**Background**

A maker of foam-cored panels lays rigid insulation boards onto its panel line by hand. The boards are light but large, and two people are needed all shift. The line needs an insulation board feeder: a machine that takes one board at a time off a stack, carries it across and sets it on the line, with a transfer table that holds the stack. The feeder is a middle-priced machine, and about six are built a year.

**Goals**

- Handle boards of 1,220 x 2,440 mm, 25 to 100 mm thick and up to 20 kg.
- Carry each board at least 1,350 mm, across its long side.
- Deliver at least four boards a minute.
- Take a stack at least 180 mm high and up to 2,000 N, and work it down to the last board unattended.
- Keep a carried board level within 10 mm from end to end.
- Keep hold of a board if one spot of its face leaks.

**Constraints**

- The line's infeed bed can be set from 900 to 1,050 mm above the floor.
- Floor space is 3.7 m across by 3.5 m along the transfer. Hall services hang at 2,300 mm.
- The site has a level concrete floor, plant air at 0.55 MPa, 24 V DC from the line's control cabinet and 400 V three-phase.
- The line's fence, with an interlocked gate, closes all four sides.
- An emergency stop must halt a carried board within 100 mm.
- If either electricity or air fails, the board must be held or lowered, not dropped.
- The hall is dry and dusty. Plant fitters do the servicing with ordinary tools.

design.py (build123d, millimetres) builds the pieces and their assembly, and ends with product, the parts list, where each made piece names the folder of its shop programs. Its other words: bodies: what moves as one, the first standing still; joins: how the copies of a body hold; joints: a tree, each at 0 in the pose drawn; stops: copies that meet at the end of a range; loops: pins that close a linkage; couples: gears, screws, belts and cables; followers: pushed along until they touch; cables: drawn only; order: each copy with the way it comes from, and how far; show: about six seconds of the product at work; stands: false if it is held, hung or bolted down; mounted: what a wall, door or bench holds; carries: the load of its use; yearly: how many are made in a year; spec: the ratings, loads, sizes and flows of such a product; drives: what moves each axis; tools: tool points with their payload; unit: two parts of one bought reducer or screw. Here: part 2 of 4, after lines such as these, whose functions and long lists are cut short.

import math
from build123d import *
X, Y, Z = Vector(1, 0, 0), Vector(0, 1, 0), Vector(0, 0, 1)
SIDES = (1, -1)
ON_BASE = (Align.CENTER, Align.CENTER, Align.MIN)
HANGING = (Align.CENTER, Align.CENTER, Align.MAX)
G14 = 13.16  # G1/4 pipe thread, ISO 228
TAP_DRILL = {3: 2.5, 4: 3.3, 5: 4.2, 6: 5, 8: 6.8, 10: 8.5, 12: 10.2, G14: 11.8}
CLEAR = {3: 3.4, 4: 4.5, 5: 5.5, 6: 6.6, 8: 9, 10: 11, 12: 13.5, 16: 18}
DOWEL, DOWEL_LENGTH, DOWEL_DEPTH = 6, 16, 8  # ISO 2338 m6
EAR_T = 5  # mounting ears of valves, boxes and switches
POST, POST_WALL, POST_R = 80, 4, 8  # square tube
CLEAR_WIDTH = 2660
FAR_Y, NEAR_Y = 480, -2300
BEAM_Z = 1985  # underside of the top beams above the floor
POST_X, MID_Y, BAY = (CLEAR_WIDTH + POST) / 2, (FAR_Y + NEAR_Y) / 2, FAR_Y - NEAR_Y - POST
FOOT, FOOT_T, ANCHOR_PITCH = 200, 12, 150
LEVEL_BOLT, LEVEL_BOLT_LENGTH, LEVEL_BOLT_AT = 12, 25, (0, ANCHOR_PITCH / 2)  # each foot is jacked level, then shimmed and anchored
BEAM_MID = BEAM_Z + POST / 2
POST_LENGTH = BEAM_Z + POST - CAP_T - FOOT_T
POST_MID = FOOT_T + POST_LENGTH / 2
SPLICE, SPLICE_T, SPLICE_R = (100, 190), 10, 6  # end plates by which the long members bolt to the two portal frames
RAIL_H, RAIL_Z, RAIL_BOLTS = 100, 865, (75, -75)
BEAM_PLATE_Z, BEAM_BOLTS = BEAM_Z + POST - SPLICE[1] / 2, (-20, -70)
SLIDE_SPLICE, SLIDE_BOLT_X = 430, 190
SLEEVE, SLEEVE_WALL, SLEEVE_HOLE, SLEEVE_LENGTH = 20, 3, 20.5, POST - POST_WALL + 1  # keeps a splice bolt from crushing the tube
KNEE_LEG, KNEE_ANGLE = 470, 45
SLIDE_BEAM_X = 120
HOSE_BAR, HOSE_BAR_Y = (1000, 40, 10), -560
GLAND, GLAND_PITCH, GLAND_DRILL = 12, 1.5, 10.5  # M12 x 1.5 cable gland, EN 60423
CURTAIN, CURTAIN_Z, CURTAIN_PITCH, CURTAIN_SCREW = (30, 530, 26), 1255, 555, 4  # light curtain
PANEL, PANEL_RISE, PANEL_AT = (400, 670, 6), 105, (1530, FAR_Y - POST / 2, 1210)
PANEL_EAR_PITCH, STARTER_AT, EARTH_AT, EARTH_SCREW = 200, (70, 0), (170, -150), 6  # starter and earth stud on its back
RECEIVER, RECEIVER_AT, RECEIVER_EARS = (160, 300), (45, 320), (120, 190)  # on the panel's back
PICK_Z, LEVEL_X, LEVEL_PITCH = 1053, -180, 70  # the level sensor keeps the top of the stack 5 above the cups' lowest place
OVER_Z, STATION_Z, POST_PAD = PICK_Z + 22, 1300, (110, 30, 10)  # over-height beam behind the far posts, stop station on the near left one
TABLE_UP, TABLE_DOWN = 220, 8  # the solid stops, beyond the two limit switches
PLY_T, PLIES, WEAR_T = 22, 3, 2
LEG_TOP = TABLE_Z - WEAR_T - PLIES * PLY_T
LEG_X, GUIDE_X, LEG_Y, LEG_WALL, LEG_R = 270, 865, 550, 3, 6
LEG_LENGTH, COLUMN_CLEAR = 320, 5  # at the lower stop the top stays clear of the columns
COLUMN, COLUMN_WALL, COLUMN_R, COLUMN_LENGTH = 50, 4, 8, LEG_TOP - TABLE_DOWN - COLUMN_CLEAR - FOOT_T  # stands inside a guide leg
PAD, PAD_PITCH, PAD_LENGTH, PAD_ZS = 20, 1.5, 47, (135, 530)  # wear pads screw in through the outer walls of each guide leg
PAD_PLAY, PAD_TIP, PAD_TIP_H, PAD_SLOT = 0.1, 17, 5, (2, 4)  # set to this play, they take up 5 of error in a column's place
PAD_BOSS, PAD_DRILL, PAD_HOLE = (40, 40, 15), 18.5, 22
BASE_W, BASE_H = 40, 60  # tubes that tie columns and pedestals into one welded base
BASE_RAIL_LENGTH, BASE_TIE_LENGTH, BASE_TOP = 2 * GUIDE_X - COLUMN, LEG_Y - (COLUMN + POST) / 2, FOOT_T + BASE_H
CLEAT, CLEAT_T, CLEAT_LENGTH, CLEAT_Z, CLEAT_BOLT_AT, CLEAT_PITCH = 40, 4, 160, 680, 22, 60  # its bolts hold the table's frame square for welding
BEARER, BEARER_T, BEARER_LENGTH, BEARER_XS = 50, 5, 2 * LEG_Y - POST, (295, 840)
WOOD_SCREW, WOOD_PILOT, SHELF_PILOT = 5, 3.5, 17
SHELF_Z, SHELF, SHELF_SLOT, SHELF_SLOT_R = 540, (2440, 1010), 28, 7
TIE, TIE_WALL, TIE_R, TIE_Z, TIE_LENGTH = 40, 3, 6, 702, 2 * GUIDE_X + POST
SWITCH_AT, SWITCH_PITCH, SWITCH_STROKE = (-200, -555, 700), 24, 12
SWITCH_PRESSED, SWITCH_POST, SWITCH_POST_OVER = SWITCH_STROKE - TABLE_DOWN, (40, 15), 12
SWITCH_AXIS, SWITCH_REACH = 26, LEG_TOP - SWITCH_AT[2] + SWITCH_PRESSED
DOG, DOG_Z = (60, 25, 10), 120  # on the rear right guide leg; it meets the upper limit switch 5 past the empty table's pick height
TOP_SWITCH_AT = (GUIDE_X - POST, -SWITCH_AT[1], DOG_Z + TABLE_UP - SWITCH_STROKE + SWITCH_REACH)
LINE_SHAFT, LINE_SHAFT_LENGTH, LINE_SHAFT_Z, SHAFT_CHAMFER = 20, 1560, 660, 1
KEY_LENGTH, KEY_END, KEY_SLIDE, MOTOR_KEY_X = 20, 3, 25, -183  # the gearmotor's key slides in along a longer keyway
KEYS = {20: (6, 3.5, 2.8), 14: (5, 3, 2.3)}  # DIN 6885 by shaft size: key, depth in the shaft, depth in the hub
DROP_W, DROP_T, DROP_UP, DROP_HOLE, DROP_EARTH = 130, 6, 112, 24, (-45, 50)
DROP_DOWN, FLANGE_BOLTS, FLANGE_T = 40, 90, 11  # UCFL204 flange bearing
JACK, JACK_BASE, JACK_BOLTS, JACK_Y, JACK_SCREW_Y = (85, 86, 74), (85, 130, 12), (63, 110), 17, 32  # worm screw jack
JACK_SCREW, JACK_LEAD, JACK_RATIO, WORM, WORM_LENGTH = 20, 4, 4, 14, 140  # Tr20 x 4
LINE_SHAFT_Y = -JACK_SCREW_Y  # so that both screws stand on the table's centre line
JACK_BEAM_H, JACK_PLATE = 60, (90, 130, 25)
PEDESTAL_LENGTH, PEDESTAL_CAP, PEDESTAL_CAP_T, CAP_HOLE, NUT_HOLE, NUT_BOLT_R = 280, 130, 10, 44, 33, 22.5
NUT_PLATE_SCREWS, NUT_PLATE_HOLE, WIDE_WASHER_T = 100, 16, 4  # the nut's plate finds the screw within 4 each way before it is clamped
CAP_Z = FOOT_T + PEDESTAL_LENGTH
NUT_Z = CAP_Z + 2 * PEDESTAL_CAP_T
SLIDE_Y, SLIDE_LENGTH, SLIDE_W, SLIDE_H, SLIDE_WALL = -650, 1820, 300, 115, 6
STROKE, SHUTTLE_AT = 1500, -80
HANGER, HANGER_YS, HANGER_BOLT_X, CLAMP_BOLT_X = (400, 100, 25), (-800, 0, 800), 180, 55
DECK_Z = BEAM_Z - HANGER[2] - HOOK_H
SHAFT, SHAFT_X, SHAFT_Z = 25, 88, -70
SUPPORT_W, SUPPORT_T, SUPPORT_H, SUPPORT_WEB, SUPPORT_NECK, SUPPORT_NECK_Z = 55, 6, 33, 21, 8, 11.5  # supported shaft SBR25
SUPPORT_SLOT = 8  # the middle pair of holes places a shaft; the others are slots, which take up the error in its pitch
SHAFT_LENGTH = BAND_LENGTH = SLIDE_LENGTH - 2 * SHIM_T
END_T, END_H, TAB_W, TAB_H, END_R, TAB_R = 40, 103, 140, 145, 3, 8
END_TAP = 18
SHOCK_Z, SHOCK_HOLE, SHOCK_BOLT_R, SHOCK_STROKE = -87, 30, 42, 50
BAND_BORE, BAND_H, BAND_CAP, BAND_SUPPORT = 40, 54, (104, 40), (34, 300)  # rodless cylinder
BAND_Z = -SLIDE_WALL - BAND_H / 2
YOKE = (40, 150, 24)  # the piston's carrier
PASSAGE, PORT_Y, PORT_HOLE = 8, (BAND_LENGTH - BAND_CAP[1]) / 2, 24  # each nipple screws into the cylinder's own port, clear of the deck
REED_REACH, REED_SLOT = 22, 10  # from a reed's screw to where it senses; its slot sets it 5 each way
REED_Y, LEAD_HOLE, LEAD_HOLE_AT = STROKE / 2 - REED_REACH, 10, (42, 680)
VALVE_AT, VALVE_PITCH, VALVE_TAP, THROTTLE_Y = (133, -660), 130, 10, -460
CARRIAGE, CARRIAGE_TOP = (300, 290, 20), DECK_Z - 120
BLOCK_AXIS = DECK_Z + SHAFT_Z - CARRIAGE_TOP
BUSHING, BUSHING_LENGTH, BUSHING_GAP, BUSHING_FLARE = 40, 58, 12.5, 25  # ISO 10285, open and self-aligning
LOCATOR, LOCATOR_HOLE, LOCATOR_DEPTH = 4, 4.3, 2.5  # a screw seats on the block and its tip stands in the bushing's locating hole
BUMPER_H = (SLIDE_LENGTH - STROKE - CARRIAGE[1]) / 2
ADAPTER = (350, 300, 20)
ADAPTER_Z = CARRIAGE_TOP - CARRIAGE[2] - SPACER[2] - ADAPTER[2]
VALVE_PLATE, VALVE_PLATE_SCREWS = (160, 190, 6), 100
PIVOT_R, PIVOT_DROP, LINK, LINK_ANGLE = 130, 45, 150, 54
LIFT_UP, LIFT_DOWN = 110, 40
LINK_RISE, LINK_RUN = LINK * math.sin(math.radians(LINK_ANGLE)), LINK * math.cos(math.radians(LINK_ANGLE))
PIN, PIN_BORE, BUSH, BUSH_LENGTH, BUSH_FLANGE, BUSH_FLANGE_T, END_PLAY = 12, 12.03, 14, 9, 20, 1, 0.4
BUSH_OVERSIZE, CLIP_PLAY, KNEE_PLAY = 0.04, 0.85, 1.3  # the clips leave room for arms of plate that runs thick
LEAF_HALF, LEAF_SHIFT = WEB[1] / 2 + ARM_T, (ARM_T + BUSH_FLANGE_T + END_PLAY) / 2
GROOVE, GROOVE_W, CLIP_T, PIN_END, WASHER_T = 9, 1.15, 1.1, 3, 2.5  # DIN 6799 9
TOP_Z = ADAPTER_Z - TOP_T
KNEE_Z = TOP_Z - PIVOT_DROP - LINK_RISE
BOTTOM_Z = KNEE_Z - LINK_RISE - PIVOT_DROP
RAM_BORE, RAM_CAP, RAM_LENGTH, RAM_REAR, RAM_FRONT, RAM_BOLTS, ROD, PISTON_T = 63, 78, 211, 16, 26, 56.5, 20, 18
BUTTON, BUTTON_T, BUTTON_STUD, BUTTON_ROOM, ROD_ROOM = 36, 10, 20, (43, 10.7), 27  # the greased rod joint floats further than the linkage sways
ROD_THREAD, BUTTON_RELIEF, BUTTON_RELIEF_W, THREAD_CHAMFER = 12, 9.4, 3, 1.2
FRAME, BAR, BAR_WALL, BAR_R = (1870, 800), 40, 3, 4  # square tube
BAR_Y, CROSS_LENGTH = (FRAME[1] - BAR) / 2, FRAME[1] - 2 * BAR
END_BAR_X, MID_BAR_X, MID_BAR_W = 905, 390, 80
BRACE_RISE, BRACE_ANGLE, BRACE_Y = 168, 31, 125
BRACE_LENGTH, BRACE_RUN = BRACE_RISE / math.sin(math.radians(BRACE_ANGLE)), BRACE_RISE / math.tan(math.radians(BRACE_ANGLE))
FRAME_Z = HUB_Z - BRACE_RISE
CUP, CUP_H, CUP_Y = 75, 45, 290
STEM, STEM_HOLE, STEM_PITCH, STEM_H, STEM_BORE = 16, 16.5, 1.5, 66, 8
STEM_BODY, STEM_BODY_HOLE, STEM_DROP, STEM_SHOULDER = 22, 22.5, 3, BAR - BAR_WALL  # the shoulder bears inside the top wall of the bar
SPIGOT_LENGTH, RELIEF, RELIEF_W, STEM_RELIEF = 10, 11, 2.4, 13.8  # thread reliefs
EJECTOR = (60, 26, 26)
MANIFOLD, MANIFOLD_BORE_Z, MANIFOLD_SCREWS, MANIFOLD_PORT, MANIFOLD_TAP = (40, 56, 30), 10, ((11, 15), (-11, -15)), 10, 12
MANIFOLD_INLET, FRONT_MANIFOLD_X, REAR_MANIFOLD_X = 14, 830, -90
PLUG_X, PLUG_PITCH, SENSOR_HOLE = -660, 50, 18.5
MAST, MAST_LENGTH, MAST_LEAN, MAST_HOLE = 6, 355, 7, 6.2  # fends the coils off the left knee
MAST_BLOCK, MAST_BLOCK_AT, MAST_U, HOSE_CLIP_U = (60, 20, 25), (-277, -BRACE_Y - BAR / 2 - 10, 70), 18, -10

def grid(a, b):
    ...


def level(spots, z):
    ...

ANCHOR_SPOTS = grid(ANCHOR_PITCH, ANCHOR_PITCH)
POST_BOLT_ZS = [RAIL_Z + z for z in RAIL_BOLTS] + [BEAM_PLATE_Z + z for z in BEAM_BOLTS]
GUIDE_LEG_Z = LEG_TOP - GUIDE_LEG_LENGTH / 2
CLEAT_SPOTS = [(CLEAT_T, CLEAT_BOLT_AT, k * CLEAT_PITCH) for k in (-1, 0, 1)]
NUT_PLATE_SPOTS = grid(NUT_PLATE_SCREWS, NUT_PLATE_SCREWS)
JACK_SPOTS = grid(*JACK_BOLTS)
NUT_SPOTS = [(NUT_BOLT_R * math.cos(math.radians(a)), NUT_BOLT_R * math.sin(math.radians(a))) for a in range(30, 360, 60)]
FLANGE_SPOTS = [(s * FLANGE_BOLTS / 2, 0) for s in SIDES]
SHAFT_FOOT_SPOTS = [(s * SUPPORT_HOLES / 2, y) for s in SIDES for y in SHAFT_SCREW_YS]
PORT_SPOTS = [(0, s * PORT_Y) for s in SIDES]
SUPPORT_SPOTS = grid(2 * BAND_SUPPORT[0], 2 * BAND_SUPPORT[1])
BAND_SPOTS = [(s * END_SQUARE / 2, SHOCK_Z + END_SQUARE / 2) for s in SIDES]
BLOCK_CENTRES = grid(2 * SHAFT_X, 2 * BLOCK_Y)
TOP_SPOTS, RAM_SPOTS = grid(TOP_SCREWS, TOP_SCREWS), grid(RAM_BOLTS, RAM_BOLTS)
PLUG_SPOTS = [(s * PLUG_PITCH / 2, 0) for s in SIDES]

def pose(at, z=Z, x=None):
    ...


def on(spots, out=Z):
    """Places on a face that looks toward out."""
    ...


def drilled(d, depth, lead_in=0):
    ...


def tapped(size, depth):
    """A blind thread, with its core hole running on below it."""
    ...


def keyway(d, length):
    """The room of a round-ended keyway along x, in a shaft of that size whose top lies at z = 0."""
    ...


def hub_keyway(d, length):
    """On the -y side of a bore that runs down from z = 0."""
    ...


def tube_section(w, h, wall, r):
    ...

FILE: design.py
def make_cup_stem():
    """z = 0 lies in the underside of the frame."""
    low, high = -STEM_DROP - SPIGOT_LENGTH, STEM_H + SPIGOT_LENGTH
    with BuildPart() as stem:
        with BuildSketch(Plane.XZ):
            Polygon(
                (STEM_BORE / 2, low), (G14 / 2 - 1, low), (G14 / 2, low + 1), (G14 / 2, -STEM_DROP), (STEM_BODY / 2, -STEM_DROP),
                (STEM_BODY / 2, STEM_SHOULDER), (STEM / 2, STEM_SHOULDER), (STEM / 2, STEM_H - 1), (STEM / 2 - 1, STEM_H), (G14 / 2, STEM_H),
                (G14 / 2, high - 1), (G14 / 2 - 1, high), (STEM_BORE / 2, high), align=None)
            with Locations((RELIEF / 2, STEM_H), (RELIEF / 2, -STEM_DROP - RELIEF_W)):
                Rectangle(G14, RELIEF_W, align=Align.MIN, mode=Mode.SUBTRACT)
            with Locations((STEM_RELIEF / 2, STEM_SHOULDER)):
                Rectangle(STEM, RELIEF_W, align=Align.MIN, mode=Mode.SUBTRACT)
        revolve(axis=Axis.Z)
    return stem.part


def make_manifold():
    w, length, h = MANIFOLD
    with BuildPart() as manifold:
        Box(w, length, h, align=ON_BASE)
        for s in SIDES:
            with on([(0, s * length / 2, MANIFOLD_BORE_Z)], Y * s):
                tapped(G14, MANIFOLD_PORT)
                drilled(PASSAGE, length / 2)
        with on([(0, 0, h)]):
            drilled(G14, MANIFOLD_INLET)
            drilled(TAP_DRILL[G14], h - MANIFOLD_BORE_Z)
        with on(level(MANIFOLD_SCREWS, 0), -Z):
            tapped(5, MANIFOLD_TAP)
    return manifold.part


# Standard parts

SCREW_HEAD = {3: (5.5, 2.5), 4: (7, 3), 5: (8.5, 4), 6: (10, 5), 8: (13, 6), 10: (16, 8)}  # head diameter, key
HEX = {6: (10, 4), 10: (16, 6.4), 12: (18, 7.5), 16: (24, 10), 20: (30, 12.5)}  # across flats, height of a bolt's head
SET_SCREW_LENGTH = 6


def hexagon(across_flats, height):
    with BuildSketch() as flats:
        RegularPolygon(across_flats / 2, 6, major_radius=False)
    extrude(flats.sketch, height)


def make_cap_screw(d, length):
    head, key = SCREW_HEAD[d]
    with BuildPart() as screw:
        Cylinder(head / 2, d, align=ON_BASE)
        Cylinder(d / 2, length, align=HANGING)
        rims = screw.edges().filter_by(GeomType.CIRCLE).sort_by(Axis.Z)
        chamfer([rims[0], rims[-1]], min(d / 10, 0.6))
        with BuildSketch(Plane.XY.offset(d)):
            RegularPolygon(key / 2, 6, major_radius=False)
        extrude(amount=-0.55 * d, mode=Mode.SUBTRACT)
    return screw.part


def make_hex_bolt(d, length):
    with BuildPart() as bolt:
        Cylinder(d / 2, length, align=HANGING)
        chamfer(bolt.edges().sort_by(Axis.Z)[0], 0.6)
        hexagon(*HEX[d])
    return bolt.part


def make_nut(d, height):
    with BuildPart() as nut:
        hexagon(HEX[d][0], height)
        Hole(d / 2)
    return nut.part


def make_washer(bore=13, outside=24, thickness=WASHER_T):
    with BuildPart() as washer:
        Cylinder(outside / 2, thickness, align=ON_BASE)
        Hole(bore / 2)
    return washer.part


def make_set_screw(d):
    with BuildPart() as screw:
        Cylinder(d / 2, SET_SCREW_LENGTH, align=HANGING)
        chamfer(screw.edges().sort_by(Axis.Z)[0], d / 10)
        with BuildSketch():
            RegularPolygon(d / 4, 6, major_radius=False)
        extrude(amount=-2.3, mode=Mode.SUBTRACT)
    return screw.part


def make_key(d):
    """DIN 6885 A for a shaft of that size; z = 0 lies on the keyway's floor."""
    with BuildPart() as key:
        with BuildSketch():
            SlotOverall(KEY_LENGTH, KEYS[d][0])
        extrude(amount=KEYS[d][0])
    return key.part


def make_wood_screw(length):
    r = WOOD_SCREW / 2
    with BuildPart() as screw:
        with BuildSketch(Plane.XZ):
            Polygon((0, 0), (0, -length), (0.2, -length), (r, 6 - length), (r, -r), (2 * r, 0), align=None)
        revolve(axis=Axis.Z)
    return screw.part


def make_dowel(d=DOWEL, length=DOWEL_LENGTH):
    with BuildPart() as dowel:
        Cylinder(d / 2, length, align=ON_BASE)
        chamfer(dowel.edges().filter_by(GeomType.CIRCLE), d / 10)
    return dowel.part


def make_clip():
    with BuildPart() as clip:
        with BuildSketch():
            Circle(9.25)
            Circle(GROOVE / 2, mode=Mode.SUBTRACT)
            Rectangle(10, 7.6, align=(Align.MIN, Align.CENTER), mode=Mode.SUBTRACT)
        extrude(amount=CLIP_T)
    return clip.part


def make_gland():
    with BuildPart() as gland:
        hexagon(15, 3.5)
        Cylinder(GLAND / 2, 8, align=HANGING)
        Cylinder(GLAND / 2, 5.5, align=ON_BASE)
        with Locations((0, 0, 5.5)):
            Cylinder(8.35, 16.5, align=ON_BASE)
        fillet(gland.edges().sort_by(Axis.Z)[-1], 2.3)
        Hole(3.25)
    return gland.part


def make_grommet():
    with BuildPart() as grommet:
        Cylinder(LEAD_HOLE / 2, SLIDE_WALL, align=HANGING)
        Cylinder(7, 2, align=ON_BASE)
        with Locations((0, 0, -SLIDE_WALL)):
            Cone(LEAD_HOLE / 2, 6, 2, align=HANGING)
        Hole(2)
    return grommet.part


LUG_STACK, LUG_REACH = 2, 22


def make_earth_lug():
    """Ring terminal on a toothed washer."""
    with BuildPart() as lug:
        Cylinder(6, LUG_STACK, align=ON_BASE)
        Box(LUG_REACH, 5, LUG_STACK, align=(Align.MIN, Align.CENTER, Align.MIN))
        with on([(LUG_REACH, 0, 3)], X):
            Cylinder(2.5, 10, align=HANGING)
        Hole(CLEAR[EARTH_SCREW] / 2)
    return lug.part


def make_anchor():
    """Washer, nut and stud of a wedge anchor; its length in the concrete is left out"""
    with BuildPart() as anchor:
        hexagon(HEX[16][0], 18)
        Cylinder(15, 3, align=ON_BASE)
        Cylinder(8, 24, align=ON_BASE)
        Cylinder(8, FOOT_T, align=HANGING)
    return anchor.part


def make_bush():
    with BuildPart() as bush:
        Cylinder(BUSH_FLANGE / 2, BUSH_FLANGE_T, align=ON_BASE)
        Cylinder((BUSH + BUSH_OVERSIZE) / 2, BUSH_LENGTH - BUSH_FLANGE_T, align=HANGING)
        Hole((PIN + 0.05) / 2)
    return bush.part


def make_ball_bushing():
    throat = math.sqrt(SHAFT ** 2 - BUSHING_GAP ** 2) / 2
    mouth = BUSHING_GAP / 2 + (BUSHING / 2 - throat) * math.tan(math.radians(BUSHING_FLARE))
    half = [(BUSHING_GAP / 2, 0), (BUSHING_GAP / 2, throat), (mouth, BUSHING / 2)]
    with BuildPart() as bushing:
        with BuildSketch():
            Circle(BUSHING / 2)
            Circle((SHAFT + 0.04) / 2, mode=Mode.SUBTRACT)
            Polygon(*half, *[(-x, y) for x, y in half[::-1]], align=None, mode=Mode.SUBTRACT)
        extrude(amount=BUSHING_LENGTH / 2, both=True)
        with on([(BUSHING / 2, 0, 0)], X):
            drilled(LOCATOR_HOLE, LOCATOR_DEPTH)
    return bushing.part


def make_guide_shaft():
    """Hardened shaft on its support rail, cut, tapped and slotted to order; the foot lies toward +z."""
    under = SUPPORT_H - SUPPORT_T
    half = [(SUPPORT_NECK / 2, SUPPORT_NECK_Z), (SUPPORT_WEB / 2, under), (SUPPORT_W / 2, under), (SUPPORT_W / 2, SUPPORT_H)]
    with BuildPart() as shaft:
        with BuildSketch(Plane.XZ):
            Circle(SHAFT / 2)
            Polygon(*half, *[(-x, z) for x, z in half[::-1]], align=None)
        extrude(amount=SHAFT_LENGTH / 2, both=True)
        with BuildSketch(Plane.XY.offset(under)):
            with Locations(*[(x, y) for x, y in SHAFT_FOOT_SPOTS if y == 0]):
                Circle(CLEAR[6] / 2)
            with Locations(*[(x, y) for x, y in SHAFT_FOOT_SPOTS if y != 0]):
                SlotOverall(SUPPORT_SLOT, CLEAR[6], rotation=90)
        extrude(amount=SUPPORT_T, mode=Mode.SUBTRACT)
        for s in SIDES:
            with on([(0, s * SHAFT_LENGTH / 2, 0)], Y * s):
                drilled(8, END_TAP)
    return shaft.part


# Cylinders and shock absorbers

REED_SEAT = BAND_H / 2


def make_band_cylinder():
    """Barrel, end caps and two middle supports; the sealing bands in the slot are left out"""
    cap_w, cap_t = BAND_CAP
    with BuildPart() as barrel:
        Box(BAND_H, BAND_LENGTH, BAND_H)
        chamfer(barrel.edges().filter_by(Axis.Y), 5)
        with GridLocations(0, BAND_LENGTH - cap_t, 1, 2):
            Box(cap_w, cap_t, BAND_H)
        with Locations(*[(0, s * BAND_SUPPORT[1], BAND_H / 2) for s in SIDES]):
            Box(2 * BAND_SUPPORT[0] + 16, 30, 14, align=HANGING)
        Cylinder(BAND_BORE / 2, BAND_LENGTH - 2 * cap_t, rotation=(90, 0, 0), mode=Mode.SUBTRACT)
        Cylinder(PASSAGE / 2, 2 * PORT_Y + 2 * PASSAGE, rotation=(90, 0, 0), mode=Mode.SUBTRACT)
        with on(level(PORT_SPOTS, BAND_H / 2)):
            drilled(G14, 11)
            drilled(PASSAGE - 1, BAND_H / 2)
        Box(8.4, STROKE + 100, BAND_H, align=HANGING, mode=Mode.SUBTRACT)
        with on(level(SUPPORT_SPOTS, BAND_H / 2)):
            drilled(6, 14)
        with on([(REED_SEAT, s * REED_Y, 0) for s in SIDES], X):
            drilled(3, 5.5)
        for s in SIDES:
            with on([(x, s * BAND_LENGTH / 2, z - BAND_Z) for x, z in BAND_SPOTS], Y * s):
                drilled(8, END_TAP)
    return barrel.part


def make_band_piston():
    with BuildPart() as piston:
        Cylinder(BAND_BORE / 2 - 0.04, 220, rotation=(90, 0, 0))
        Box(8, 80, BAND_H / 2 + 1, align=HANGING)
        with Locations((0, 0, -BAND_H / 2 - 0.5)):
            Box(*YOKE, align=HANGING)
    return piston.part


SHOCK_FLANGE, SHOCK_FLANGE_T, SHOCK_LENGTH, PLUNGER = 84, 12, 250, 12
PLUNGER_REACH = END_T + BUMPER_H + SHOCK_STROKE


def make_shock_body():
    with BuildPart() as shock:
        with BuildSketch():
            RectangleRounded(SHOCK_FLANGE, SHOCK_FLANGE, 9, rotation=45)
        extrude(amount=SHOCK_FLANGE_T)
        with BuildSketch(Plane.XY.offset(SHOCK_FLANGE_T)):
            RegularPolygon(32, 8, rotation=22.5)
        extrude(amount=16)
        with BuildSketch(Plane.XZ):
            Polygon((0, -8), (SHOCK_HOLE / 2 - 0.6, -8), (SHOCK_HOLE / 2 - 0.05, -7), (SHOCK_HOLE / 2 - 0.05, 0), (29, 0), (29, 66), (27, 70), (24, 70),
                    (24, SHOCK_LENGTH - 23), (21, SHOCK_LENGTH - 20), (11, SHOCK_LENGTH - 20), (11, SHOCK_LENGTH - 2), (9, SHOCK_LENGTH),
                    (0, SHOCK_LENGTH), align=None)
        revolve(axis=Axis.Z)
        with PolarLocations(SHOCK_BOLT_R, 4):
            Hole(CLEAR[8] / 2)
        with on([(0, 0, SHOCK_LENGTH)]):
            drilled(6, 6)
        with on([(0, 0, -8)], -Z):
            drilled(PLUNGER + 0.06, 40)
        with Locations((0, 0, 30)):
            Cylinder(14, 80, align=ON_BASE, mode=Mode.SUBTRACT)
    return shock.part


def make_shock_plunger():
    with BuildPart() as plunger:
        with Locations((0, 0, -PLUNGER_REACH)):
            Cylinder(12.5, 10, align=ON_BASE)
            Cylinder(PLUNGER / 2, PLUNGER_REACH + 30, align=ON_BASE)
        with Locations((0, 0, 30)):
            Cylinder(13.96, 26, align=ON_BASE)
    return plunger.part


def make_bumper():
    with BuildPart() as bumper:
        Cylinder(12.5, BUMPER_H, align=ON_BASE)
        fillet(bumper.edges().sort_by(Axis.Z)[-1], 2)
        with on([(0, 0, 0)], -Z):
            drilled(8, 11)
    return bumper.part


RAM_PORT_Z, RAM_RAIL = RAM_FRONT / 2 - RAM_LENGTH, 39
PISTON_UP_Z = -RAM_REAR - 0.5 - PISTON_T / 2  # the piston's middle with the lift up
RAM_REED_ZS = (PISTON_UP_Z - REED_REACH, PISTON_UP_Z - LIFT_UP - LIFT_DOWN + REED_REACH)  # each reed reaches out to the piston's end of stroke
ROD_LENGTH = ADAPTER_Z + PISTON_UP_Z - PISTON_T / 2 - LIFT_UP - BOTTOM_Z - BUTTON_T


def make_lift_cylinder():
    """Tie-rod cylinder with a sensor rail; z = 0 is its rear face."""
    with BuildPart() as cylinder:
        with BuildSketch():
            RectangleRounded(RAM_CAP, RAM_CAP, 8)
        extrude(amount=-RAM_REAR)
        with BuildSketch(Plane.XY.offset(-RAM_LENGTH)):
            RectangleRounded(RAM_CAP, RAM_CAP, 8)
        extrude(amount=RAM_FRONT)
        Cylinder(RAM_BORE / 2 + 3, RAM_LENGTH, align=HANGING)
        with Locations(*RAM_SPOTS):
            Cylinder(4, RAM_LENGTH, align=HANGING)
        Box(2 * RAM_RAIL, 14, RAM_LENGTH, align=HANGING)
        with Locations((0, 0, -RAM_REAR)):
            drilled(RAM_BORE, RAM_LENGTH - RAM_REAR - RAM_FRONT)
        with on([(0, 0, -RAM_LENGTH)], -Z):
            drilled(ROD + 0.06, RAM_FRONT)
        with Locations(*RAM_SPOTS):
            drilled(8, 14)
        drilled(G14, 11)
        drilled(PASSAGE, RAM_REAR)
        with on([(0, RAM_CAP / 2, RAM_PORT_Z)], Y):
            drilled(G14, 11)
            drilled(PASSAGE, 20)
        with on([(0, 23, RAM_FRONT - RAM_LENGTH)]):
            drilled(6, RAM_FRONT / 2)
        with on([(RAM_RAIL, 0, z) for z in RAM_REED_ZS], X):
            drilled(3, 5.5)
    return cylinder.part


def make_lift_rod():
    """z = 0 is the rod's end."""
    with BuildPart() as rod:
        Cylinder(ROD / 2, ROD_LENGTH, align=ON_BASE)
        with Locations((0, 0, ROD_LENGTH)):
            Cylinder(RAM_BORE / 2 - 0.04, PISTON_T, align=ON_BASE)
        with on([(0, 0, 0)], -Z):
            drilled(ROD_THREAD, BUTTON_STUD + 4)
        with Locations(*[(s * ROD / 2, 0, 0) for s in SIDES]):  # spanner flats
            Box(3, ROD, 8, align=ON_BASE, mode=Mode.SUBTRACT)
    return rod.part


# Fittings; z = 0 bears on the port, and the G1/4 thread points to -z

FITTING_THREAD, FITTING_H, TAIL_H, NIPPLE_H = 8, 20, 75, 64
BULKHEAD_THREAD = HOSE_BAR[2] + FITTING_THREAD
ELBOW_AXIS, ELBOW_REACH, BANJO_AXIS, BANJO_REACH, PILOT_AXIS, PILOT_REACH = 15, 28, 30, 28, 43, 18
HOSE, PIPE, TUBE, CORD, LEAD = 10, 8, 6, 6, 4  # coiled hoses, fixed air lines, branches, cords and leads


def make_push_fitting(tube):
    with BuildPart() as fitting:
        hexagon(17, 8)
        Cylinder(tube / 2 + 3, FITTING_H, align=ON_BASE)
        Cylinder(G14 / 2, FITTING_THREAD, align=HANGING)
        Hole(tube / 2 - 1)
        with on([(0, 0, FITTING_H)]):
            drilled(tube, 16)
    return fitting.part


def make_hose_tail(thread_length):
    """Swivel end of a coiled hose, with its bend guard."""
    with BuildPart() as tail:
        hexagon(19, 12)
        Cylinder(8, 36, align=ON_BASE)
        with Locations((0, 0, 22)):
            Cylinder(9.5, 10, align=ON_BASE)
        Cylinder(6.5, TAIL_H, align=ON_BASE)
        Cylinder(G14 / 2, thread_length, align=HANGING)
        Hole(4)
        with on([(0, 0, TAIL_H)]):
            drilled(HOSE, TAIL_H - 20)
    return tail.part


def make_elbow():
    """Female G1/4 below, push-in outlet toward +x."""
    with BuildPart() as elbow:
        Box(19, 19, ELBOW_AXIS + 9, align=ON_BASE)
        chamfer(elbow.edges().filter_by(Axis.Z), 3)
        with on([(0, 0, ELBOW_AXIS)], X):
            Cylinder(7.5, ELBOW_REACH, align=ON_BASE)
            Cylinder(4, ELBOW_REACH, align=ON_BASE, mode=Mode.SUBTRACT)
        with on([(0, 0, 0)], -Z):
            drilled(G14, 9)
            drilled(PASSAGE, ELBOW_AXIS)
    return elbow.part


def make_shuttle_check():
    """An elbow with a check valve in it, its pilot port toward -y and its throttle screw on top."""
    with BuildPart() as valve:
        add(make_elbow())
        with on([(0, -9, ELBOW_AXIS)], -Y):
            Cylinder(4.5, PILOT_REACH - 9, align=ON_BASE)
            Cylinder(LEAD / 2, PILOT_REACH - 9, align=ON_BASE, mode=Mode.SUBTRACT)
        with Locations((0, 0, ELBOW_AXIS + 9)):
            Cylinder(4, 4, align=ON_BASE)
    return valve.part


def make_nipple():
    with BuildPart() as nipple:
        hexagon(17, 22)
        Cylinder(7.5, NIPPLE_H, align=ON_BASE)
        with Locations((0, 0, -FITTING_THREAD)):
            Cylinder(G14 / 2, NIPPLE_H + 2 * FITTING_THREAD, align=ON_BASE)
        Hole(4)
    return nipple.part


def make_holding_valve():
    """A banjo for a cylinder's port: outlet and pilot port toward +x, throttle screw toward -x."""
    with BuildPart() as valve:
        Cylinder(10, PILOT_AXIS + 6, align=ON_BASE)
        Cylinder(G14 / 2, FITTING_THREAD, align=HANGING)
        with on([(0, 0, BANJO_AXIS)], X):
            Cylinder(4, 22, align=HANGING)
            Cylinder(7, BANJO_REACH, align=ON_BASE)
            Cylinder(PIPE / 2, BANJO_REACH, align=ON_BASE, mode=Mode.SUBTRACT)
        with on([(0, 0, -FITTING_THREAD)], -Z):
            drilled(PASSAGE, FITTING_THREAD + BANJO_AXIS)
        with on([(0, 0, PILOT_AXIS)], X):
            Cylinder(4.5, PILOT_REACH, align=ON_BASE)
            Cylinder(LEAD / 2, PILOT_REACH, align=ON_BASE, mode=Mode.SUBTRACT)
    return valve.part


HOSE_CLIP_REACH, HOSE_CLIP_T = 16, 2


def make_hose_clip():
    """Cushioned P-clip; the hose runs along y, toward -x of the screw."""
    with BuildPart() as clip:
        with Locations((7, 0)):
            Box(HOSE_CLIP_REACH + 7, 12, HOSE_CLIP_T, align=(Align.MAX, Align.CENTER, Align.MIN))
        with on([(-HOSE_CLIP_REACH, 0, HOSE / 2 + HOSE_CLIP_T + 0.5)], Y):
            Cylinder(HOSE / 2 + HOSE_CLIP_T, 12)
            Cylinder(HOSE / 2, 12, mode=Mode.SUBTRACT)
        Hole(CLEAR[5] / 2)
    return clip.part


def make_pressure_switch():
    with BuildPart() as switch:
        hexagon(19, 8)
        Cylinder(10, 28, align=ON_BASE)
        Cylinder(G14 / 2, FITTING_THREAD, align=HANGING)
    return switch.part


def make_needle_valve():
    """In-line flow control with a screw lug; the air runs along y."""
    with BuildPart() as valve:
        Box(26, 20, EAR_T, align=ON_BASE)
        with Locations((16, 0, 0)):
            Box(16, 44, 18, align=ON_BASE)
        with on([(16, 0, 9)], -X):
            Cylinder(6, 40, align=HANGING)
        with on([(16, 0, 9)], Y):
            Hole(4)
        Hole(CLEAR[5] / 2)
    return valve.part


# Vacuum parts


def make_cup():
    """Bellows cup of one and a half folds on a threaded insert."""
    r = CUP / 2
    with BuildPart() as cup:
        with BuildSketch(Plane.XZ) as section:
            Polygon((G14 / 2, 0), (G14 / 2, -12), (14, -12), (r - 6, -17), (20, -27), (20, -33), (r - 3, -CUP_H), (r, -CUP_H), (r, 2 - CUP_H),
                    (26, -31), (26, -28), (r - 1, -21), (r - 1, -13), (22, -5), (17, 0), align=None)
            fillet([v for v in section.vertices() if abs(v.X - r + 1) < 0.01], 4)
        revolve(axis=Axis.Z)
    return cup.part


EJECTOR_INLET, SWITCH_H = EJECTOR[0] / 2 + 8, 14


def make_ejector(sensing=False):
    """Venturi with its inlet toward +x and its silencer toward -x."""
    with BuildPart() as ejector:
        Box(*EJECTOR, align=ON_BASE)
        fillet(ejector.edges().filter_by(Axis.X), 3)
        with on([(0, 0, 16)], X):
            Cylinder(6, EJECTOR_INLET, align=ON_BASE)
            Cylinder(8, EJECTOR_INLET - 2, align=HANGING)
            Hole(3)
        if sensing:
            with Locations((0, 0, EJECTOR[2])):
                Box(44, 20, SWITCH_H, align=ON_BASE)
        with on([(0, 0, 0)], -Z):
            drilled(G14, SPIGOT_LENGTH + 1)
            drilled(6, 16)
    return ejector.part


def make_tube_plug():
    """Its ribs are drawn as they lie, squeezed in the tube"""
    with BuildPart() as plug:
        with BuildSketch():
            RectangleRounded(BAR, BAR, BAR_R)
        extrude(amount=4)
        extrude(tube_section(BAR - 2 * BAR_WALL + 0.08, BAR - 2 * BAR_WALL + 0.08, 1.5, 2), -12)
    return plug.part


# Valves, boxes and switches


def ears(pitch, width, screw=5):
    Box(pitch + 16, width, EAR_T, align=ON_BASE)
    with GridLocations(pitch, 0, 2, 1):
        Hole(CLEAR[screw] / 2)


def make_valve(height, width=30):
    """Spool valve with a solenoid at each end."""
    with BuildPart() as valve:
        ears(VALVE_PITCH, width)
        Box(56, width, height, align=ON_BASE)
        with GridLocations(82, 0, 2, 1):
            Box(24, width - 6, height - 5, align=ON_BASE)
        Box(100, width - 12, height - 12, align=ON_BASE)
    return valve.part


def make_regulator():
    with BuildPart() as regulator:
        ears(VALVE_PITCH, 30)
        Box(60, 50, 70, align=ON_BASE)
        with on([(0, 0, 42)], -Y):
            Cylinder(18, 75, align=ON_BASE)
        with on([(0, 0, 42)], -X):
            Cylinder(20, 52, align=ON_BASE)
            Cylinder(16, 53, align=ON_BASE)
        Cylinder(8, 88, align=ON_BASE)
    return regulator.part


ISLAND, DUMP_COIL, MODULE = (170, 80, 50), 32, 42
DUMP_X, BRANCH_X, FILTER_X, LOCK_X = [(k - 1.5) * MODULE for k in range(4)]
BRANCH_H, RECEIVER_Z, RECEIVER_PORTS = 66, RECEIVER[0] / 2 + 10, ((25, 16), (-25, 16))  # inlet and outlet: place and length


def make_valve_island():
    with BuildPart() as island:
        ears(PANEL_EAR_PITCH, 40)
        Box(ISLAND[0], ISLAND[1], 28, align=ON_BASE)
        with GridLocations(26, 0, 6, 1):
            Box(23, 70, ISLAND[2], align=ON_BASE)
    return island.part


def make_air_unit():
    """From the plant's coupling at +x: lockable valve, filter-regulator with gauge, non-return valve and branch to the receiver, soft-start dump valve."""
    with BuildPart() as unit:
        ears(PANEL_EAR_PITCH, 30)
        with GridLocations(MODULE, 0, 4, 1):
            Box(MODULE - 2, 50, 56, align=ON_BASE)
        Box(170, 24, 44, align=ON_BASE)
        with on([(FILTER_X, 0, 32)], Y):
            Cylinder(17, 65, align=ON_BASE)
            Cylinder(19, 95, align=HANGING)
        with on([(LOCK_X, 0, 32)], Y):
            Cylinder(15, 45, align=ON_BASE)
        with on([(80, -16, 44)], X):
            Cylinder(6, 28, align=ON_BASE)
        with Locations((FILTER_X, 0)):
            Cylinder(19, 76, align=ON_BASE)
        with Locations((BRANCH_X, 0)):
            Cylinder(8, BRANCH_H, align=ON_BASE)
        with on([(DUMP_X, -25, 30)], -Y):
            Box(28, 28, DUMP_COIL, align=ON_BASE)
    return unit.part


def make_receiver():
    """Lies along x on two feet, with both ports at one end."""
    d, length = RECEIVER
    with BuildPart() as tank:
        with on([(0, 0, RECEIVER_Z)], X):
            Cylinder(d / 2, length)
        fillet(tank.edges().filter_by(GeomType.CIRCLE), 35)
        offset(amount=-2, mode=Mode.SUBTRACT)
        with GridLocations(RECEIVER_EARS[0], 0, 2, 1):
            Box(24, RECEIVER_EARS[1] + 16, EAR_T, align=ON_BASE)
            Box(24, 30, RECEIVER_Z - d / 2 + 1.8, align=ON_BASE)
        with on(level(grid(*RECEIVER_EARS), EAR_T)):
            drilled(CLEAR[5], EAR_T)
        for y, reach in RECEIVER_PORTS:
            with on([(length / 2, y, RECEIVER_Z)], X):
                Cylinder(9, reach, align=ON_BASE)
                Cylinder(HOSE / 2, 2 * reach, mode=Mode.SUBTRACT)
    return tank.part


BOX, STOP_THREAD, ENTRY_H, ENTRY_Z = (170, 100, 70), 22, 10, 26
TRUNK_ENTRIES = [((BOX[0] / 2, 30 - 12 * k, ENTRY_Z), X, d) for k, d in enumerate((CORD, CORD, CORD, LEAD, LEAD, LEAD))]
BOX_ENTRIES = [((70, BOX[1] / 2, 40), Y, CORD), ((DUMP_X, BOX[1] / 2, 30), Y, LEAD), ((70, -BOX[1] / 2, ENTRY_Z), -Y, CORD)]
STARTER_ENTRIES = [((-BOX[0] / 2, 36 - 18 * k, ENTRY_Z), -X, d) for k, d in enumerate((LEAD, CORD, 8, CORD, LEAD))]
STARTER_ENTRIES += [((-BOX[0] / 2, y, 2 * ENTRY_Z), -X, d) for y, d in ((18, CORD), (-18, LEAD), (-36, LEAD))]


def enclosure(entries):
    """A box on two ears; each cable comes in through a clamping grommet."""
    Box(*BOX, align=ON_BASE)
    fillet(edges().filter_by(Axis.Z), 6)
    with Locations((0, 0, 4)):
        Box(BOX[0] - 8, BOX[1] - 8, BOX[2] - 10, align=ON_BASE, mode=Mode.SUBTRACT)
    with GridLocations(BOX[0] + 20, 0, 2, 1):
        Box(26, 30, EAR_T, align=ON_BASE)
    with GridLocations(PANEL_EAR_PITCH, 0, 2, 1):
        Hole(CLEAR[5] / 2)
    for spot, out, d in entries:
        with on([spot], out):
            Cylinder(d / 2 + 2.5, ENTRY_H, align=ON_BASE)
            Cylinder(d / 2, 2 * ENTRY_H, mode=Mode.SUBTRACT)

def make_junction_box():
    with BuildPart() as box:
        enclosure(TRUNK_ENTRIES + BOX_ENTRIES)
        with on([(0, 0, BOX[2])]):
            drilled(STOP_THREAD, 6)
        with on([(-20, -BOX[1] / 2, 38)], -Y):  # keyed socket for the cabinet's cable
            Box(93, 43, 28, align=ON_BASE)
            with Locations((0, 0, 28)):
                Box(72, 34, 18, align=HANGING, mode=Mode.SUBTRACT)
    return box.part


def make_starter():
    with BuildPart() as box:
        enclosure(STARTER_ENTRIES)
        with Locations((40, 0, BOX[2])):  # isolator
            Cylinder(24, 8, align=ON_BASE)
            Box(44, 10, 26, align=ON_BASE)
        with Locations((-20, 0, BOX[2]), (-55, 0, BOX[2])):  # start and lower
            Cylinder(14, 10, align=ON_BASE)
        with on([(0, BOX[1] / 2, 36)], Y):  # 16 A inlet, IEC 60309, on the side away from the post
            Cylinder(30, 50, align=ON_BASE)
            with Locations((0, 0, 50)):
                drilled(54, 37)
    return box.part


def make_photo_switch():
    """Looks toward +y; its slots let its height be set."""
    with BuildPart() as sensor:
        Box(LEVEL_PITCH + 24, 24, EAR_T, align=ON_BASE)
        Box(48, 30, 32, align=ON_BASE)
        with on([(0, 15, 19)], Y):
            Cylinder(9, 2, align=ON_BASE)
        with BuildSketch():
            with GridLocations(LEVEL_PITCH, 0, 2, 1):
                SlotCenterToCenter(10, CLEAR[5])
        extrude(amount=EAR_T, mode=Mode.SUBTRACT)
    return sensor.part


def make_stop_button():
    with BuildPart() as button:
        Cylinder(STOP_THREAD / 2, 30, align=HANGING)
        Cylinder(15, 18, align=ON_BASE)
        with Locations((0, 0, 18)):
            Cylinder(20, 14, align=ON_BASE)
        fillet(button.edges().sort_by(Axis.Z)[-1], 6)
    return button.part


STOP_BOX = (52, 60, 56)


def make_stop_box():
    with BuildPart() as box:
        Box(*STOP_BOX, align=ON_BASE)
        fillet(box.edges().filter_by(Axis.Z), 6)
        ears(LEVEL_PITCH, 26)
        with Locations((0, 0, EAR_T)):
            Box(STOP_BOX[0] - 8, STOP_BOX[1] - 8, STOP_BOX[2] - EAR_T - 6, align=ON_BASE, mode=Mode.SUBTRACT)
        with on([(0, 0, STOP_BOX[2])]):
            drilled(STOP_THREAD, 6)
        with on([(STOP_BOX[0] / 2, 18, 16)], X):
            Cylinder(LEAD / 2 + 2.5, ENTRY_H, align=ON_BASE)
            Cylinder(LEAD / 2, 2 * ENTRY_H, mode=Mode.SUBTRACT)
    return box.part


def make_light_curtain():
    with BuildPart() as curtain:
        ears(CURTAIN_PITCH, CURTAIN[0], CURTAIN_SCREW)
        Box(CURTAIN[1], CURTAIN[0], CURTAIN[2], align=ON_BASE)
        with Locations((0, 0, CURTAIN[2])):
            Box(CURTAIN[1] - 60, 12, 1, align=HANGING, mode=Mode.SUBTRACT)
    return curtain.part


REED_TAIL = 10


def make_reed_switch():
    """It senses toward +x of its slot."""
    with BuildPart() as switch:
        with Locations((-REED_TAIL, 0)):
            Box(REED_TAIL + REED_REACH + 12, 9, 5.5, align=(Align.MIN, Align.CENTER, Align.MIN))
        with BuildSketch():
            SlotCenterToCenter(REED_SLOT, CLEAR[3])
        extrude(amount=5.5, mode=Mode.SUBTRACT)
    return switch.part


def make_board_sensor():
    """M18 photoelectric switch; it looks down, and its nut lies on top of the bar."""
    with BuildPart() as sensor:
        Cylinder(13, 8, align=HANGING)
        Cylinder(9, BAR + 12, align=ON_BASE)
    return sensor.part


def make_sensor_nut():
    with BuildPart() as nut:
        hexagon(24, 5)
        Hole(9)
    return nut.part


PLUG_AXIS, PLUG_LENGTH = 24, 110


def make_head_plug():
    """Keyed round plug in its socket, on a foot; a cord leaves each end."""
    with BuildPart() as plug:
        Box(PLUG_PITCH + 16, 20, 16, align=ON_BASE)
        with on([(0, 0, PLUG_AXIS)], X):
            Cylinder(14, PLUG_LENGTH - 24)
            Cylinder(8, PLUG_LENGTH)
        with on([(24, 0, PLUG_AXIS)], X):
            Cylinder(16, 14)
        with on(level(PLUG_SPOTS, 0), -Z):
            drilled(5, MANIFOLD_TAP)
    return plug.part


def make_limit_switch():
    """Its slots let the end of the table's travel be set."""
    with BuildPart() as switch:
        with Locations((0, -24)):
            Box(44, 78, EAR_T, align=ON_BASE)
        with Locations((0, -45)):
            Box(42, 72, 38, align=ON_BASE)
        with on([(0, -81, 19)], -Y):
            Cylinder(10, 20, align=ON_BASE)
        with on([(0, -9, SWITCH_AXIS)], Y):
            Cylinder(7, SWITCH_REACH - SWITCH_STROKE, align=ON_BASE)
            Cylinder(4.03, SWITCH_REACH, align=ON_BASE, mode=Mode.SUBTRACT)
            with Locations((0, 0, -4)):
                Cylinder(4.03, 4, align=ON_BASE, mode=Mode.SUBTRACT)
                drilled(12, 4 + SWITCH_STROKE)
        with BuildSketch():
            with GridLocations(SWITCH_PITCH, 0, 2, 1):
                SlotCenterToCenter(6, CLEAR[5], rotation=90)
        extrude(amount=EAR_T, mode=Mode.SUBTRACT)
    return switch.part


def make_switch_plunger():
    with BuildPart() as plunger:
        with on([(0, -17, SWITCH_AXIS)], Y):
            Cylinder(5.9, 4, align=ON_BASE)
            Cylinder(4, SWITCH_REACH + 17, align=ON_BASE)
    return plunger.part


# Drive of the transfer table

BEARING_RING, BEARING_SET_Z, RUNNING = 32, 28, 0.06
MOTOR_OFF, MOTOR_END, MOTOR_HUB, MOTOR_SET_Z = 95, 400, 40, 118


def make_hub(d, set_z, keyed=False):
    """What turns with the line shaft in a bearing or gearbox; a set screw bears on the shaft or its key."""
    with BuildPart() as hub:
        with Locations((0, 0, 2)):
            Cylinder(d / 2, set_z + 4, align=ON_BASE)
        with Locations((0, 0, 12)):
            Cylinder(d / 2 + 4, 12)
        Hole((LINE_SHAFT + 0.04) / 2)
        if keyed:
            with Locations((0, 0, set_z + 6)):
                hub_keyway(LINE_SHAFT, set_z + 6)
        with on([(0, -d / 2, set_z)], -Y):
            drilled(6, d / 2)
    return hub.part


def hub_seat(d):
    Hole((d + RUNNING) / 2)
    with Locations((0, 0, 12)):
        Cylinder(d / 2 + 4 + RUNNING, 12 + RUNNING, mode=Mode.SUBTRACT)


def make_flange_bearing():
    with BuildPart() as bearing:
        with BuildSketch():
            Polygon((-FLANGE_BOLTS / 2 - 8, -9), (0, -32), (FLANGE_BOLTS / 2 + 8, -9), (FLANGE_BOLTS / 2 + 8, 9), (0, 32), (-FLANGE_BOLTS / 2 - 8, 9), align=None)
            with Locations(*FLANGE_SPOTS):
                Circle(12)
        extrude(amount=FLANGE_T)
        Cylinder(30, 23, align=ON_BASE)
        hub_seat(BEARING_RING)
        with Locations(*FLANGE_SPOTS):
            Hole(6)
    return bearing.part


COUPLING, COUPLING_LENGTH, COUPLING_SET = 40, 66, 22
COUPLING_X, WORM_D, WHEEL_D = GUIDE_X - JACK[0] / 2 - 2 - COUPLING_LENGTH / 2, 24, 39
NUT_FLANGE_T, NUT_BODY, WORM_KEY_X = 12, 32, WORM_LENGTH / 2 - KEY_END - KEY_LENGTH / 2


def make_coupling():
    """Jaw coupling: the line shaft goes in at -z and the worm shaft at +z."""
    with BuildPart() as coupling:
        Cylinder(COUPLING / 2, COUPLING_LENGTH)
        for s, d in zip(SIDES, (WORM, LINE_SHAFT)):
            with on([(0, 0, s * COUPLING_LENGTH / 2)], Z * s):
                drilled(d + 0.04, COUPLING_LENGTH / 2 - 4)
            with Locations(pose((0, 0, s * COUPLING_LENGTH / 2), Z * s, X * s)):
                hub_keyway(d, COUPLING_LENGTH / 2 - 4)
        with on([(0, -COUPLING / 2, s * COUPLING_SET) for s in SIDES], -Y):
            drilled(6, COUPLING / 2)
    return coupling.part


def make_jack_housing():
    """Hangs by its base; the worm runs along x through the origin."""
    with BuildPart() as housing:
        with Locations((0, JACK_Y)):
            Box(*JACK)
        fillet(housing.edges().filter_by(Axis.Z), 8)
        with Locations((0, JACK_Y, JACK[2] / 2)):
            Box(*JACK_BASE, align=HANGING)
            with Locations(*JACK_SPOTS):
                Hole(CLEAR[8] / 2)
        with on([(0, 0, 0)], X):
            Hole((WORM + RUNNING) / 2)
            Cylinder(WORM_D / 2 + 1, 40 + RUNNING, mode=Mode.SUBTRACT)
        with Locations((0, JACK_SCREW_Y)):
            Cylinder(WHEEL_D / 2 + 1, 20 + RUNNING, mode=Mode.SUBTRACT)
        with on([(0, JACK_SCREW_Y, -JACK[2] / 2)], -Z):
            drilled(JACK_SCREW + RUNNING, JACK[2] - 8)
    return housing.part


def make_jack_worm():
    with BuildPart() as worm:
        with on([(0, 0, 0)], X):
            Cylinder(WORM / 2, WORM_LENGTH)
            Cylinder(WORM_D / 2, 40)
        with Locations(*[(s * WORM_KEY_X, 0, WORM / 2) for s in SIDES]):
            add(keyway(WORM, KEY_LENGTH), mode=Mode.SUBTRACT)
    return worm.part


def make_jack_screw():
    """Worm wheel, screw and stop collar; z = 0 is the wheel's middle."""
    reach = LINE_SHAFT_Z - NUT_Z + NUT_BODY + TABLE_UP
    with BuildPart() as screw:
        Cylinder(WHEEL_D / 2, 20)
        with Locations((0, 0, -reach)):
            Cylinder(JACK_SCREW / 2, reach + 25, align=ON_BASE)
            Cylinder(15, 15, align=HANGING)
    return screw.part


def make_jack_nut():
    with BuildPart() as nut:
        Cylinder(27.5, NUT_FLANGE_T, align=ON_BASE)
        Cylinder(16, NUT_BODY, align=HANGING)
        Hole((JACK_SCREW + RUNNING) / 2)
        with Locations(*NUT_SPOTS):
            Hole(3.5)
    return nut.part


def make_gearmotor():
    """Parallel-shaft gearmotor with a hollow output; z = 0 is its flange."""
    with BuildPart() as unit:
        with BuildSketch():
            with Locations((MOTOR_OFF / 2, 0)):
                SlotOverall(MOTOR_OFF + 116, 116)
        extrude(amount=110)
        with BuildSketch(Plane(Vector(MOTOR_OFF, 0, 0), x_dir=X, z_dir=-Y)):
            Polygon((0, 110), (50, 110), (50, 140), (58, 140), (58, 300), (63, 300), (63, MOTOR_END - 15), (50, MOTOR_END), (0, MOTOR_END), align=None)
        revolve(axis=Axis((MOTOR_OFF, 0, 0), Z))
        with Locations((MOTOR_OFF + 65, 0, 220)):
            Box(40, 64, 70)
        hub_seat(MOTOR_HUB)
        with on(level(FLANGE_SPOTS, 0), -Z):
            drilled(10, 16)
    return unit.part


# Where each copy stands

CORNERS = [(s * POST_X, y) for y in (FAR_Y, NEAR_Y) for s in SIDES]
BAY_FACES = [(FAR_Y - POST / 2, -Y), (NEAR_Y + POST / 2, Y)]
SPLICE_BOLTS = [pose((x, y, z), way) for y, way in BAY_FACES for s in SIDES for x, z in [(s * SLIDE_BOLT_X, BEAM_MID)] + [(s * POST_X, z) for z in POST_BOLT_ZS]]
LEGS, GUIDES = grid(2 * LEG_X, 2 * LEG_Y), grid(2 * GUIDE_X, 2 * LEG_Y)
SHAFT_LINE = Pos(0, LINE_SHAFT_Y, LINE_SHAFT_Z)
JACKS = [SHAFT_LINE * Pos(s * GUIDE_X, 0) for s in SIDES]  # both screws lie on the same side of the shaft, so that they rise together
PEDESTALS = [(s * GUIDE_X, 0) for s in SIDES]
FEET = [Pos(x, y) * Rot(0, 0, math.copysign(90, -x)) for x, y in CORNERS + GUIDES + PEDESTALS]
PAD_SEATS = [pose(Vector(s * GUIDE_X, t * LEG_Y, z), out) for s in SIDES for t in SIDES for out in (X * s, Y * t) for z in PAD_ZS]
CLEATS = [pose((s * (GUIDE_X - POST / 2), t * (LEG_Y - POST / 2), CLEAT_Z), Z * (-s * t), X * -s) for s in SIDES for t in SIDES]
COUPLINGS = [SHAFT_LINE * pose((s * COUPLING_X, 0, 0), X * s, Y * -s) for s in SIDES]
KEY_FLOOR = {d: d / 2 - depth for d, (_, depth, _) in KEYS.items()}
KEY_TOP = {d: KEY_FLOOR[d] + KEYS[d][0] for d in KEYS}
BEARER_FRAMES = [Rot(0, 0, turn) * Pos(x, 0, 0) for x in BEARER_XS for turn in (0, 180)]
DROPS = [SHAFT_LINE * frame * pose((0, 0, 0), X) for frame in BEARER_FRAMES[:2]]
GEARMOTOR = DROPS[1] * pose((0, 0, 0), -Z)
ON_PANEL = pose(PANEL_AT, -Y) * Pos(0, 0, PANEL[2])
PANEL_BACK = pose(PANEL_AT, -Y)
EARTHS = [PANEL_BACK * pose((*EARTH_AT, 0), -Z, -Y), DROPS[1] * Pos(*DROP_EARTH, DROP_T)]
CURTAINS = [pose((-POST_X, y + s * POST / 2, CURTAIN_Z), Y * s, Z) for y, s in ((FAR_Y, -1), (NEAR_Y, 1))]
HEIGHT_PADS = [pose((s * POST_X, FAR_Y + POST / 2, OVER_Z), Y, Z * -s) for s in SIDES]
STATION_PAD = pose((-POST_X - POST / 2, NEAR_Y, STATION_Z), -X, Z)
ON_PADS = [pad * Pos(0, 0, POST_PAD[2]) for pad in HEIGHT_PADS + [STATION_PAD]]
SWITCHES = [pose(SWITCH_AT, -Y), pose(TOP_SWITCH_AT, -Y, -X)]
SLIDE = Pos(0, SLIDE_Y, DECK_Z)
ENDS = [SLIDE * Rot(0, 0, turn) * pose((0, -SLIDE_LENGTH / 2, 0), -Y) for turn in (0, 180)]
PORTS = [SLIDE * Rot(0, 0, turn) * Pos(0, PORT_Y, -SLIDE_WALL) for turn in (180, 0)]
SHUTTLE = Pos(0, SHUTTLE_AT, 0)
CARRIAGE_Z = CARRIAGE_TOP - CARRIAGE[2]
BLOCKS = [SHUTTLE * pose((x, y, CARRIAGE_TOP + BLOCK_AXIS), -Y * math.copysign(1, x), X * math.copysign(1, x)) for x, y in BLOCK_CENTRES]
ON_VALVE_PLATE = SHUTTLE * pose((ADAPTER[0] / 2 + VALVE_PLATE[2], 0, ADAPTER_Z), X)
RAM = SHUTTLE * Pos(0, 0, ADAPTER_Z)
TOP_FACE, BOTTOM_FACE = SHUTTLE * pose((0, 0, TOP_Z), -Z), SHUTTLE * Pos(0, 0, BOTTOM_Z)
KNEES = ("right", "rear", "left", "front")
QUARTERS = [Rot(0, 0, 90 * k) for k in range(4)]
UPPER_LEAVES = [SHUTTLE * q * pose((PIVOT_R, -LEAF_SHIFT, KNEE_Z + LINK_RISE), -Y, Vector(LINK_RUN, 0, -LINK_RISE)) for q in QUARTERS]
LOWER_LEAVES = [SHUTTLE * q * pose((PIVOT_R, LEAF_SHIFT, KNEE_Z - LINK_RISE), Y, Vector(LINK_RUN, 0, LINK_RISE)) for q in QUARTERS]
LEAVES = UPPER_LEAVES + LOWER_LEAVES
KNEE_PINS = [SHUTTLE * q * pose((PIVOT_R + LINK_RUN, 0, KNEE_Z), -Y) for q in QUARTERS]
HEAD = SHUTTLE * Pos(0, 0, FRAME_Z)
BRACES = [HEAD * pose((s * (MID_BAR_X - BRACE_RUN / 2), t * BRACE_Y, BRACE_RISE / 2), (s * BRACE_RUN, 0, -BRACE_RISE), Vector(s * BRACE_RISE, 0, BRACE_RUN))
    for s in SIDES for t in SIDES]
CUPS = [HEAD * Pos(x, y, -BAR) * Rot(0, 0, 180 * (x in (END_BAR_X, -MID_BAR_X))) for x,
    y in ((END_BAR_X, -CUP_Y), (-END_BAR_X, -CUP_Y), (MID_BAR_X, 0), (END_BAR_X, CUP_Y), (-END_BAR_X, CUP_Y), (-MID_BAR_X, 0))]
MANIFOLDS = [HEAD * Pos(END_BAR_X, 0), HEAD * Pos(-END_BAR_X, 0), HEAD * Pos(FRONT_MANIFOLD_X, -BAR_Y) * Rot(0, 0, 90),
    HEAD * Pos(REAR_MANIFOLD_X, BAR_Y) * Rot(0, 0, 90)]
OUTLETS = [manifold * pose((0, s * MANIFOLD[1] / 2, MANIFOLD_BORE_Z), Y * s) for manifold in MANIFOLDS for s in SIDES]
PLUGS = [HEAD * Pos(PLUG_X, -BAR_Y), BRACES[3] * pose((BAR / 2, 0, 0), X, Z)]
MAST_FOOT = HEAD * Pos(*MAST_BLOCK_AT) * Rot(0, MAST_LEAN, 0)
HOSE_CLIP = MAST_FOOT * pose((HOSE_CLIP_U, -MAST_BLOCK[1] / 2, MAST_BLOCK[2] / 2), -Y)
FLIP = Rot(180, 0, 0)
HOSE_BAR_Z = BEAM_Z - HOSE_BAR[2]


def spread(frame, spots, z, out=Z):
    return [frame * pose((x, y, z), out) for x, y in spots]


def ear_screws(frame, pitch):
    return spread(frame, [(s * pitch / 2, 0) for s in SIDES], EAR_T)


AT = {
    "Foot plate": FEET,
    "Post": [Pos(POST_X, y, POST_MID) * Rot(0, 0, turn) for y, turn in ((FAR_Y, 0), (NEAR_Y, 180))],
    "Curtain post": [Pos(-POST_X, y, POST_MID) * Rot(0, 0, turn) for y, turn in ((FAR_Y, 0), (NEAR_Y, 180))],
    "Post cap": [Pos(x, y, FOOT_T + POST_LENGTH) for x, y in CORNERS],
    "Low rail": [pose((s * POST_X, MID_Y, RAIL_Z), -Y) for s in SIDES],
    "Rail plate": [pose((s * POST_X, y, RAIL_Z), way) for y, way in BAY_FACES for s in SIDES],
    "Long beam": [pose((s * x, MID_Y, BEAM_MID), -Y) for x in (POST_X, SLIDE_BEAM_X) for s in SIDES],
    "Beam plate": [pose((s * POST_X, y, BEAM_PLATE_Z), way, Z.cross(way)) for y, way in BAY_FACES for s in SIDES],
    "Slide beam plate": [pose((0, y, BEAM_MID), way) for y, way in BAY_FACES],
    "Splice bolt": [at * Pos(0, 0, SPLICE_T) for at in SPLICE_BOLTS],
    "Splice sleeve": [at * FLIP * Pos(0, 0, POST_WALL) for at in SPLICE_BOLTS],
    "Splice washer": [at * FLIP * Pos(0, 0, POST_WALL + SLEEVE_LENGTH) for at in SPLICE_BOLTS],
    "Splice nut": [at * FLIP * Pos(0, 0, POST_WALL + SLEEVE_LENGTH + WASHER_T) for at in SPLICE_BOLTS],
    "Cross beam": [pose((0, y, BEAM_MID), X * s, Y * s) for y, s in ((FAR_Y, 1), (NEAR_Y, -1))],
    "Knee brace": [pose((s * (CLEAR_WIDTH - KNEE_LEG) / 2, y, BEAM_Z - KNEE_LEG / 2), (-s, 0, 1), Vector(-s, 0, -1)) for y in (FAR_Y, NEAR_Y) for s in SIDES],
    "Hanger lug": [Pos(s * HANGER_BOLT_X, SLIDE_Y + y, BEAM_Z) for s in SIDES for y in HANGER_YS],
    "Hose bar": [Pos(0, HOSE_BAR_Y, HOSE_BAR_Z)],
    "Air panel": [pose(PANEL_AT, -Y)],
    "Post pad": HEIGHT_PADS + [STATION_PAD],
    "Level bolt": [foot * Pos(*LEVEL_BOLT_AT, LEVEL_BOLT_LENGTH) for foot in FEET],
    "Anchor": [at for foot in FEET for at in spread(foot, ANCHOR_SPOTS, FOOT_T)],
    "Guide column": [Pos(x, y, FOOT_T + COLUMN_LENGTH / 2) for x, y in GUIDES],
    "Base rail": [pose((0, s * LEG_Y, FOOT_T + BASE_H / 2), X) for s in SIDES],
    "Base tie": [pose((x, y, FOOT_T + BASE_H / 2), -Y) for x, y in grid(2 * GUIDE_X, POST + BASE_TIE_LENGTH)],
    "Pedestal": [Pos(x, y, FOOT_T + PEDESTAL_LENGTH / 2) for x, y in PEDESTALS],
    "Pedestal cap": [Pos(x, y, CAP_Z) for x, y in PEDESTALS],
    "Nut plate": [Pos(x, y, NUT_Z - PEDESTAL_CAP_T) for x, y in PEDESTALS],
    "Wide washer": [at for x, y in PEDESTALS for at in spread(Pos(x, y), NUT_PLATE_SPOTS, NUT_Z)],
    "Nut plate screw": [at for x, y in PEDESTALS for at in spread(Pos(x, y), NUT_PLATE_SPOTS, NUT_Z + WIDE_WASHER_T)],
    "Switch post": [Pos(SWITCH_AT[0], SWITCH_AT[1] + SWITCH_POST[1] / 2, BASE_TOP)],
    "Top switch post": [Pos(TOP_SWITCH_AT[0], TOP_SWITCH_AT[1] + SWITCH_POST[1] / 2, BASE_TOP)],
    "Limit switch": SWITCHES,
    "Switch plunger": [SWITCHES[0] * Pos(0, -SWITCH_PRESSED), SWITCHES[1]],
    "Switch screw": [at for switch in SWITCHES for at in ear_screws(switch, SWITCH_PITCH)],
    "Table leg": [Pos(x, y, LEG_TOP - LEG_LENGTH / 2) for x, y in LEGS],
    "Guide leg": [q * Pos(GUIDE_X, LEG_Y, GUIDE_LEG_Z) for q in QUARTERS[::2]],
    "Opposite guide leg": [q * Pos(GUIDE_X, -LEG_Y, GUIDE_LEG_Z) for q in QUARTERS[::2]],
    "Pad boss": [seat * Pos(0, 0, POST / 2) for seat in PAD_SEATS],
    "Wear pad": [seat * Pos(0, 0, COLUMN / 2 + PAD_PLAY) for seat in PAD_SEATS],
    "Pad nut": [seat * Pos(0, 0, POST / 2 + PAD_BOSS[2]) for seat in PAD_SEATS],
    "Cleat": CLEATS,
    "Cleat bolt": [cleat * pose(spot, X) for cleat in CLEATS for spot in CLEAT_SPOTS],
    "Switch dog": [Pos(GUIDE_X - (POST + DOG[0]) / 2, TOP_SWITCH_AT[1] - SWITCH_AXIS, DOG_Z - DOG[2])],
    "Bearer": [frame * pose((0, 0, z), -Y, -X) for z, count in ((LEG_TOP, 2), (SHELF_Z - PLY_T, 4)) for frame in BEARER_FRAMES[:count]],
    "Tie rail": [Rot(0, 0, turn) * pose((0, (POST + TIE) / 2 - LEG_Y, TIE_Z), X, Z) for turn in (0, 180)],
    "Jack beam": [pose((s * GUIDE_X, 0, LEG_TOP - JACK_BEAM_H / 2), -Y) for s in SIDES],
    "Jack plate": [jack * Pos(0, JACK_Y, JACK[2] / 2) for jack in JACKS],
    "Jack housing": JACKS,
    "Jack worm": JACKS,
    "Jack screw": [jack * Pos(0, JACK_SCREW_Y) for jack in JACKS],
    "Jack nut": [Pos(x, y, NUT_Z) for x, y in PEDESTALS],
